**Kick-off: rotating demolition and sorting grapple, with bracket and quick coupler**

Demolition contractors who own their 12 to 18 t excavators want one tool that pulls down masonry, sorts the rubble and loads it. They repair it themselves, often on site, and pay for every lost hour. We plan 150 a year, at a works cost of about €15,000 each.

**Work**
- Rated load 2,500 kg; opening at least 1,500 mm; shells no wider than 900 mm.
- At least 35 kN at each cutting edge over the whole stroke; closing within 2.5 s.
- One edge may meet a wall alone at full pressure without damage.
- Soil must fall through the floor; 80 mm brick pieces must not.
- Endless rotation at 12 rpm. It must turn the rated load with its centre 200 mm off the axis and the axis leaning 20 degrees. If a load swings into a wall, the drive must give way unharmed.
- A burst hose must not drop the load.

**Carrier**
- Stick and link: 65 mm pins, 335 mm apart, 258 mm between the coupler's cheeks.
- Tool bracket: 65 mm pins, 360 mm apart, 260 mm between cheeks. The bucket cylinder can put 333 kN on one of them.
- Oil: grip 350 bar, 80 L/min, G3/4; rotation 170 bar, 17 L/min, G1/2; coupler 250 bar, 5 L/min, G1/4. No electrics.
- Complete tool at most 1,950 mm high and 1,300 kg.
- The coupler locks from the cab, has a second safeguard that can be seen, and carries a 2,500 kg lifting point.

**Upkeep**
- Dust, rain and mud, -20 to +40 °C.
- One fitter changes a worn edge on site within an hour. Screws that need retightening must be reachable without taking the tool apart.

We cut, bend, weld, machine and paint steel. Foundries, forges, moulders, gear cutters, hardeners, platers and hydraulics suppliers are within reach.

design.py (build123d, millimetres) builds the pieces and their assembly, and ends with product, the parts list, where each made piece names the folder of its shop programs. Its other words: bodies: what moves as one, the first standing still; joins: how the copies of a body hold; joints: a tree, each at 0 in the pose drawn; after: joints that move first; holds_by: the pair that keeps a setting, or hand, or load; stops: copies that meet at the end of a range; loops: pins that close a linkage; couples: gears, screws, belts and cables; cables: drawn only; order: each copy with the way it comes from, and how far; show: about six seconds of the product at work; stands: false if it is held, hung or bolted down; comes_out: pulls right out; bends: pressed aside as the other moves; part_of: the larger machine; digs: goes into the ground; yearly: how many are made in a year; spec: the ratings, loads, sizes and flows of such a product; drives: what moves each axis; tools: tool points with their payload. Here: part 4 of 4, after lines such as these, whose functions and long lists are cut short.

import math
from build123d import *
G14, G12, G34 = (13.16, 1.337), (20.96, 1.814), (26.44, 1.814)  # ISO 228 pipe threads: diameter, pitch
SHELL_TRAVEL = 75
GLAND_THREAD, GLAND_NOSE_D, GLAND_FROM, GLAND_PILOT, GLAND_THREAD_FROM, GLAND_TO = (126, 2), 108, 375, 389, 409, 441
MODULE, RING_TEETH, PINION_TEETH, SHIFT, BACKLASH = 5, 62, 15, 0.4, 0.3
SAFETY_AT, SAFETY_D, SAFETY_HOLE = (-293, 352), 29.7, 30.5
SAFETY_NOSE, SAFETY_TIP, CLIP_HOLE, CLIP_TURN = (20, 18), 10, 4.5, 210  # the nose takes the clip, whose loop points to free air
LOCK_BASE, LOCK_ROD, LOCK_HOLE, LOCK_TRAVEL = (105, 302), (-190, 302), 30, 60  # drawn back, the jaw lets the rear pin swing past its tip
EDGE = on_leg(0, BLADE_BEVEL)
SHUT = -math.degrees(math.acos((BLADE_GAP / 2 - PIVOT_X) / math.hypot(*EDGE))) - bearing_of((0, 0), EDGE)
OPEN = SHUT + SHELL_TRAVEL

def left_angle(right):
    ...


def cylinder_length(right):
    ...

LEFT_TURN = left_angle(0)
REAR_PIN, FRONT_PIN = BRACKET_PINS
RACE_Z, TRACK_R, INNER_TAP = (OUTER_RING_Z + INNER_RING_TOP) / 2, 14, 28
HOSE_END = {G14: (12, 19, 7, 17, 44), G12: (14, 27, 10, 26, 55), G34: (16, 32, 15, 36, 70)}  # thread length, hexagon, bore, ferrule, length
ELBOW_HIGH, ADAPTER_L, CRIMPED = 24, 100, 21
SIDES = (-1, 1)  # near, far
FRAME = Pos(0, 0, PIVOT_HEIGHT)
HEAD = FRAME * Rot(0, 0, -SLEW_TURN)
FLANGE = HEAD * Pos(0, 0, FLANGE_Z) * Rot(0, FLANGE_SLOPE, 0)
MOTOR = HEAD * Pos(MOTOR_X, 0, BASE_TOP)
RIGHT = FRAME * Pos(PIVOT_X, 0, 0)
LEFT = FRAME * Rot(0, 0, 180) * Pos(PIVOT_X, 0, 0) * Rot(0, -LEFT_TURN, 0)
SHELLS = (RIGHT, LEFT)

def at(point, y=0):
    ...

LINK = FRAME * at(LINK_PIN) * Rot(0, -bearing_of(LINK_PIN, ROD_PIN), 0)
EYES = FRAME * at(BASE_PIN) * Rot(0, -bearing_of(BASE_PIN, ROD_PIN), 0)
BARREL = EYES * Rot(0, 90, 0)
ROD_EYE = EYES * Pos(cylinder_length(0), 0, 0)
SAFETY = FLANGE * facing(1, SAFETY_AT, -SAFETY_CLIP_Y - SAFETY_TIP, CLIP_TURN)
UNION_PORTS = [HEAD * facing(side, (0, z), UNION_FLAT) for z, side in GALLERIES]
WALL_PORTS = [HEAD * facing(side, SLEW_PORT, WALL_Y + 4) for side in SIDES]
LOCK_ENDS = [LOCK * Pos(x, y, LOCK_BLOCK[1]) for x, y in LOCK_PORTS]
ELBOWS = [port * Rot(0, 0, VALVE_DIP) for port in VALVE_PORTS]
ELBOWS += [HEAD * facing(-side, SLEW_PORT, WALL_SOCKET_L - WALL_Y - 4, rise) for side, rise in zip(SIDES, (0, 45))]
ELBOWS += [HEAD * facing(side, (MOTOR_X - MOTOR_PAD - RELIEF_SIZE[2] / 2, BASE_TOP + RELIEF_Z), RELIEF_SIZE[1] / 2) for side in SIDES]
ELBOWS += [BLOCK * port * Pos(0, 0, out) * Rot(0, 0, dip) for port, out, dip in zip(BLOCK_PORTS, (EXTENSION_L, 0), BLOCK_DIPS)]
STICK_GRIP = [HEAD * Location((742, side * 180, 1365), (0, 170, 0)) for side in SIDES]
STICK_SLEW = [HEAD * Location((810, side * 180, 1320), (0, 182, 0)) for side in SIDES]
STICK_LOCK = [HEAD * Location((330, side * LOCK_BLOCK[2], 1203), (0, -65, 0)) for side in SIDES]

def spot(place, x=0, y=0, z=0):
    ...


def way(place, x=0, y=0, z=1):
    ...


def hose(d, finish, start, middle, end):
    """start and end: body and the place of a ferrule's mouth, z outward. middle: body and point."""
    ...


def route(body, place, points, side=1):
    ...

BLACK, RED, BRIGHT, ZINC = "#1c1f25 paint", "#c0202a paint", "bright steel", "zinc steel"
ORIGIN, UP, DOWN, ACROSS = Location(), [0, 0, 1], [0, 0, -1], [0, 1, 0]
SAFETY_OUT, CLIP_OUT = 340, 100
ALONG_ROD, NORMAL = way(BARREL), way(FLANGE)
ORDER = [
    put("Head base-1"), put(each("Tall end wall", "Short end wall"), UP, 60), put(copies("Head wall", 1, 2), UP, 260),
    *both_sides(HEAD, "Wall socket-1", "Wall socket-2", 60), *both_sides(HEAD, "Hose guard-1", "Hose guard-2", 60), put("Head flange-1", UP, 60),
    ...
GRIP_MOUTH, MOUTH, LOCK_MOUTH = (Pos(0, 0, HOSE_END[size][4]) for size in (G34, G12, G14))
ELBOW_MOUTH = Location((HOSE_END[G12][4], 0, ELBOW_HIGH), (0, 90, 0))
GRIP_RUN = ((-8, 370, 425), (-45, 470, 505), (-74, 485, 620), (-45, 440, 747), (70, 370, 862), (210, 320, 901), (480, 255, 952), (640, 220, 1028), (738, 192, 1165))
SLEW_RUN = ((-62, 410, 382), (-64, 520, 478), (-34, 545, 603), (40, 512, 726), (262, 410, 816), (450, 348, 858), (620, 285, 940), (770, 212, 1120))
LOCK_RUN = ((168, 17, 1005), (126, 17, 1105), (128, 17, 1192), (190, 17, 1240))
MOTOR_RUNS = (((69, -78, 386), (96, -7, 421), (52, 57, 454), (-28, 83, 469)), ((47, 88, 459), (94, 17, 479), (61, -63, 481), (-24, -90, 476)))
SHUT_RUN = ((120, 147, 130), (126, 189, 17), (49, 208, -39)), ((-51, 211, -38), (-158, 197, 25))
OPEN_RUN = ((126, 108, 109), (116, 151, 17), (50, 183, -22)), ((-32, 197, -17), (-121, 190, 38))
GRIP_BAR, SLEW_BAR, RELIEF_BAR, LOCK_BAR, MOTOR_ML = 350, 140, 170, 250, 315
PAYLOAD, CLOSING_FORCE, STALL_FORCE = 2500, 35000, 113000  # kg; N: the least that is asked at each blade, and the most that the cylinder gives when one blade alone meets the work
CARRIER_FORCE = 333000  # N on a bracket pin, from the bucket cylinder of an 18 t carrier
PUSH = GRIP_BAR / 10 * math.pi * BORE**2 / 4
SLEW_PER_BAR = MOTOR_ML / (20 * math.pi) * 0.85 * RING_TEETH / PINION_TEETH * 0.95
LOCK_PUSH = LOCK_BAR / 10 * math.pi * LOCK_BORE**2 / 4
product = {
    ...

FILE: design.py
    "joints": [
        {"name": "slew", "type": "hinge", "on": "head", "moves": "frame", "at": spot(FRAME, z=RACE_Z), "axis": UP},
        {"name": "pinion", "type": "hinge", "on": "head", "moves": "pinion", "at": spot(MOTOR), "axis": UP},
        {"name": "right shell", "type": "hinge", "on": "frame", "moves": "right shell", "at": spot(RIGHT), "axis": [0, -1, 0], "range": [SHUT, OPEN]},
        {"name": "left shell", "type": "hinge", "on": "frame", "moves": "left shell", "at": spot(LEFT), "axis": ACROSS, "range": [SHUT - LEFT_TURN, left_angle(OPEN) - LEFT_TURN]},
        {"name": "link", "type": "hinge", "on": "left shell", "moves": "link", "at": spot(LINK), "axis": ACROSS},
        {"name": "barrel", "type": "hinge", "on": "left shell", "moves": "barrel", "at": spot(EYES), "axis": ACROSS},
        {"name": "grip", "type": "slide", "on": "barrel", "moves": "rod", "at": spot(BARREL, z=GLAND_PILOT), "axis": ALONG_ROD, "range": [cylinder_length(a) - cylinder_length(0) for a in (OPEN, SHUT)]},
        {"name": "safety pin", "type": "slide", "on": "head", "moves": "safety pin", "at": spot(FLANGE * at(SAFETY_AT)), "axis": way(SAFETY), "range": [0, SAFETY_OUT], "comes_out": True, "after": {"clip": CLIP_OUT}},
        {"name": "clip", "type": "slide", "on": "safety pin", "moves": "clip", "at": spot(SAFETY, z=SAFETY_TIP), "axis": way(SAFETY, 1, 0, 0), "range": [0, CLIP_OUT], "comes_out": True,
         "holds_by": ["R-clip-1", "Safety pin-1"]},
        {"name": "coupler lock", "type": "slide", "on": "head", "moves": "jaw", "at": spot(FLANGE * at(LOCK_ROD)), "axis": way(FLANGE, 1, 0, 0), "range": [0, LOCK_TRAVEL],
         "after": {"clip": CLIP_OUT, "safety pin": SAFETY_OUT}}],
    "bends": [["R-clip-1", "Safety pin-1"]],
    "loops": [{"between": ["link", "right shell"], "at": spot(ROD_EYE), "axis": ACROSS}, {"between": ["rod", "right shell"], "at": spot(ROD_EYE), "axis": ACROSS}],
    "couples": [{"follows": "pinion", "drive": "slew", "ratio": RING_TEETH / PINION_TEETH, "between": ["Pinion-1", "Inner race-1"]}],
    "stops": [{"joint": "grip", "at": cylinder_length(SHUT) - cylinder_length(0), "between": ["Blade-1", "Blade-2"]},
              {"joint": "grip", "at": cylinder_length(OPEN) - cylinder_length(0), "between": ["Stop horn-1", "Stop pad-1"]}],
    "drives": [
        {"joint": "slew", "by": ["Motor case-1", "Motor shaft-1"], "rated": round(SLEW_BAR * SLEW_PER_BAR), "peak": round(RELIEF_BAR * SLEW_PER_BAR), "speed": 72},
        {"joint": "grip", "by": ["Barrel-1", "Piston rod-1"], "rated": round(0.9 * PUSH), "peak": round(PUSH), "speed": 118, "brake": True},
        {"joint": "coupler lock", "by": ["Lock barrel-1", "Lock rod-1"], "rated": round(0.9 * LOCK_PUSH), "peak": round(LOCK_PUSH), "speed": 40, "brake": True}],
    "tools": [{"on": "Blade-1", "at": spot(RIGHT * at(EDGE)), "payload_kg": PAYLOAD}],
    # The grapple has no electrics. The carrier supplies three oil circuits, and its pilot lock lever stops them all:
    # grip, 350 bar and 80 L/min: two guarded DN19 hoses, rotary union, port block, two DN12 hoses, holding valve on the cylinder
    # slew, 170 bar and 17 L/min: two guarded DN12 hoses, wall sockets, two DN8 hoses, cross-over relief valve, motor
    # coupler, 250 bar and 5 L/min: two DN6 hoses, check valve, lock cylinder
    "cables": [
        *[hose(33, ZINC, ("head", UNION_PORTS[k] * Pos(0, 0, ADAPTER_L) * GRIP_MOUTH), route("head", HEAD, GRIP_RUN, side), ("head", STICK_GRIP[k] * GRIP_MOUTH)) for k, side in enumerate(SIDES)],
        *[hose(23, ZINC, ("head", WALL_PORTS[k] * MOUTH), route("head", HEAD, SLEW_RUN, side), ("head", STICK_SLEW[k] * MOUTH)) for k, side in enumerate(SIDES)],
        *[hose(13, "black rubber", ("head", LOCK_ENDS[k] * LOCK_MOUTH), route("head", HEAD, LOCK_RUN, side), ("head", STICK_LOCK[k] * LOCK_MOUTH)) for k, side in enumerate(SIDES)],
        *[{"d": HOSE_END[size][3], "finish": ZINC, "through": [["head", spot(place, z=z), way(place)] for z in (0, HOSE_END[size][4])]}
          for size, places in ((G34, STICK_GRIP), (G12, STICK_SLEW), (G14, STICK_LOCK)) for place in places],
        *[hose(14, "black rubber", ("head", ELBOWS[2 + k] * ELBOW_MOUTH), route("head", HEAD, run), ("head", ELBOWS[5 - k] * ELBOW_MOUTH)) for k, run in enumerate(MOTOR_RUNS)],
        *[hose(21, "black rubber", ("frame", ELBOWS[6 + k] * ELBOW_MOUTH), route("frame", FRAME, fixed) + route("barrel", FRAME, moving), ("barrel", ELBOWS[k] * ELBOW_MOUTH))
          for k, (fixed, moving) in enumerate((SHUT_RUN, OPEN_RUN))]],
    "order": ORDER,
    "show": [{"move": {"grip": -175}, "seconds": 1.6}, {"move": {"slew": 90}, "seconds": 1.4}, {"move": {"grip": 62}, "seconds": 2.1}, {"move": {"slew": 0}, "seconds": 1.4}, {"move": {"grip": 0}, "seconds": 0.6}],
    "spec": {"grams": 1100000,
             "loads": [{"on": "Bracket pin-1", "newtons": CARRIER_FORCE, "way": way(FLANGE, z=-1), "at": spot(FLANGE * at(REAR_PIN))},
                       *[{"on": f"Blade-{k}", "newtons": STALL_FORCE, "way": way(shell, -EDGE[1], 0, EDGE[0]), "at": spot(shell * at(EDGE))} for k, shell in enumerate(SHELLS, 1)],
                       *[{"on": f"Blade-{k}", "newtons": PAYLOAD * 9.81 / 2, "way": DOWN, "at": spot(shell * at(EDGE))} for k, shell in enumerate(SHELLS, 1)],
                       {"in": "Barrel-1", "bar": GRIP_BAR}, {"in": "Union housing-1", "bar": GRIP_BAR}],
             "work": [{"drive": "grip", "by": "fluid", "out": "right shell", "travel": SHELL_TRAVEL, "newtons": round(CLOSING_FORCE * math.hypot(*EDGE)), "rated": round(PUSH)}],
             "flows": [{"of": "hydraulic oil", "bar": GRIP_BAR, "in": spot(port, z=ADAPTER_L + 10), "out": spot(elbow, z=10), "bore": 10} for port, elbow in zip(UNION_PORTS, ELBOWS[6:])],
             "mates": [["Union housing-1", "G3/4"], ["Wall socket-1", "G1/2"]]}}
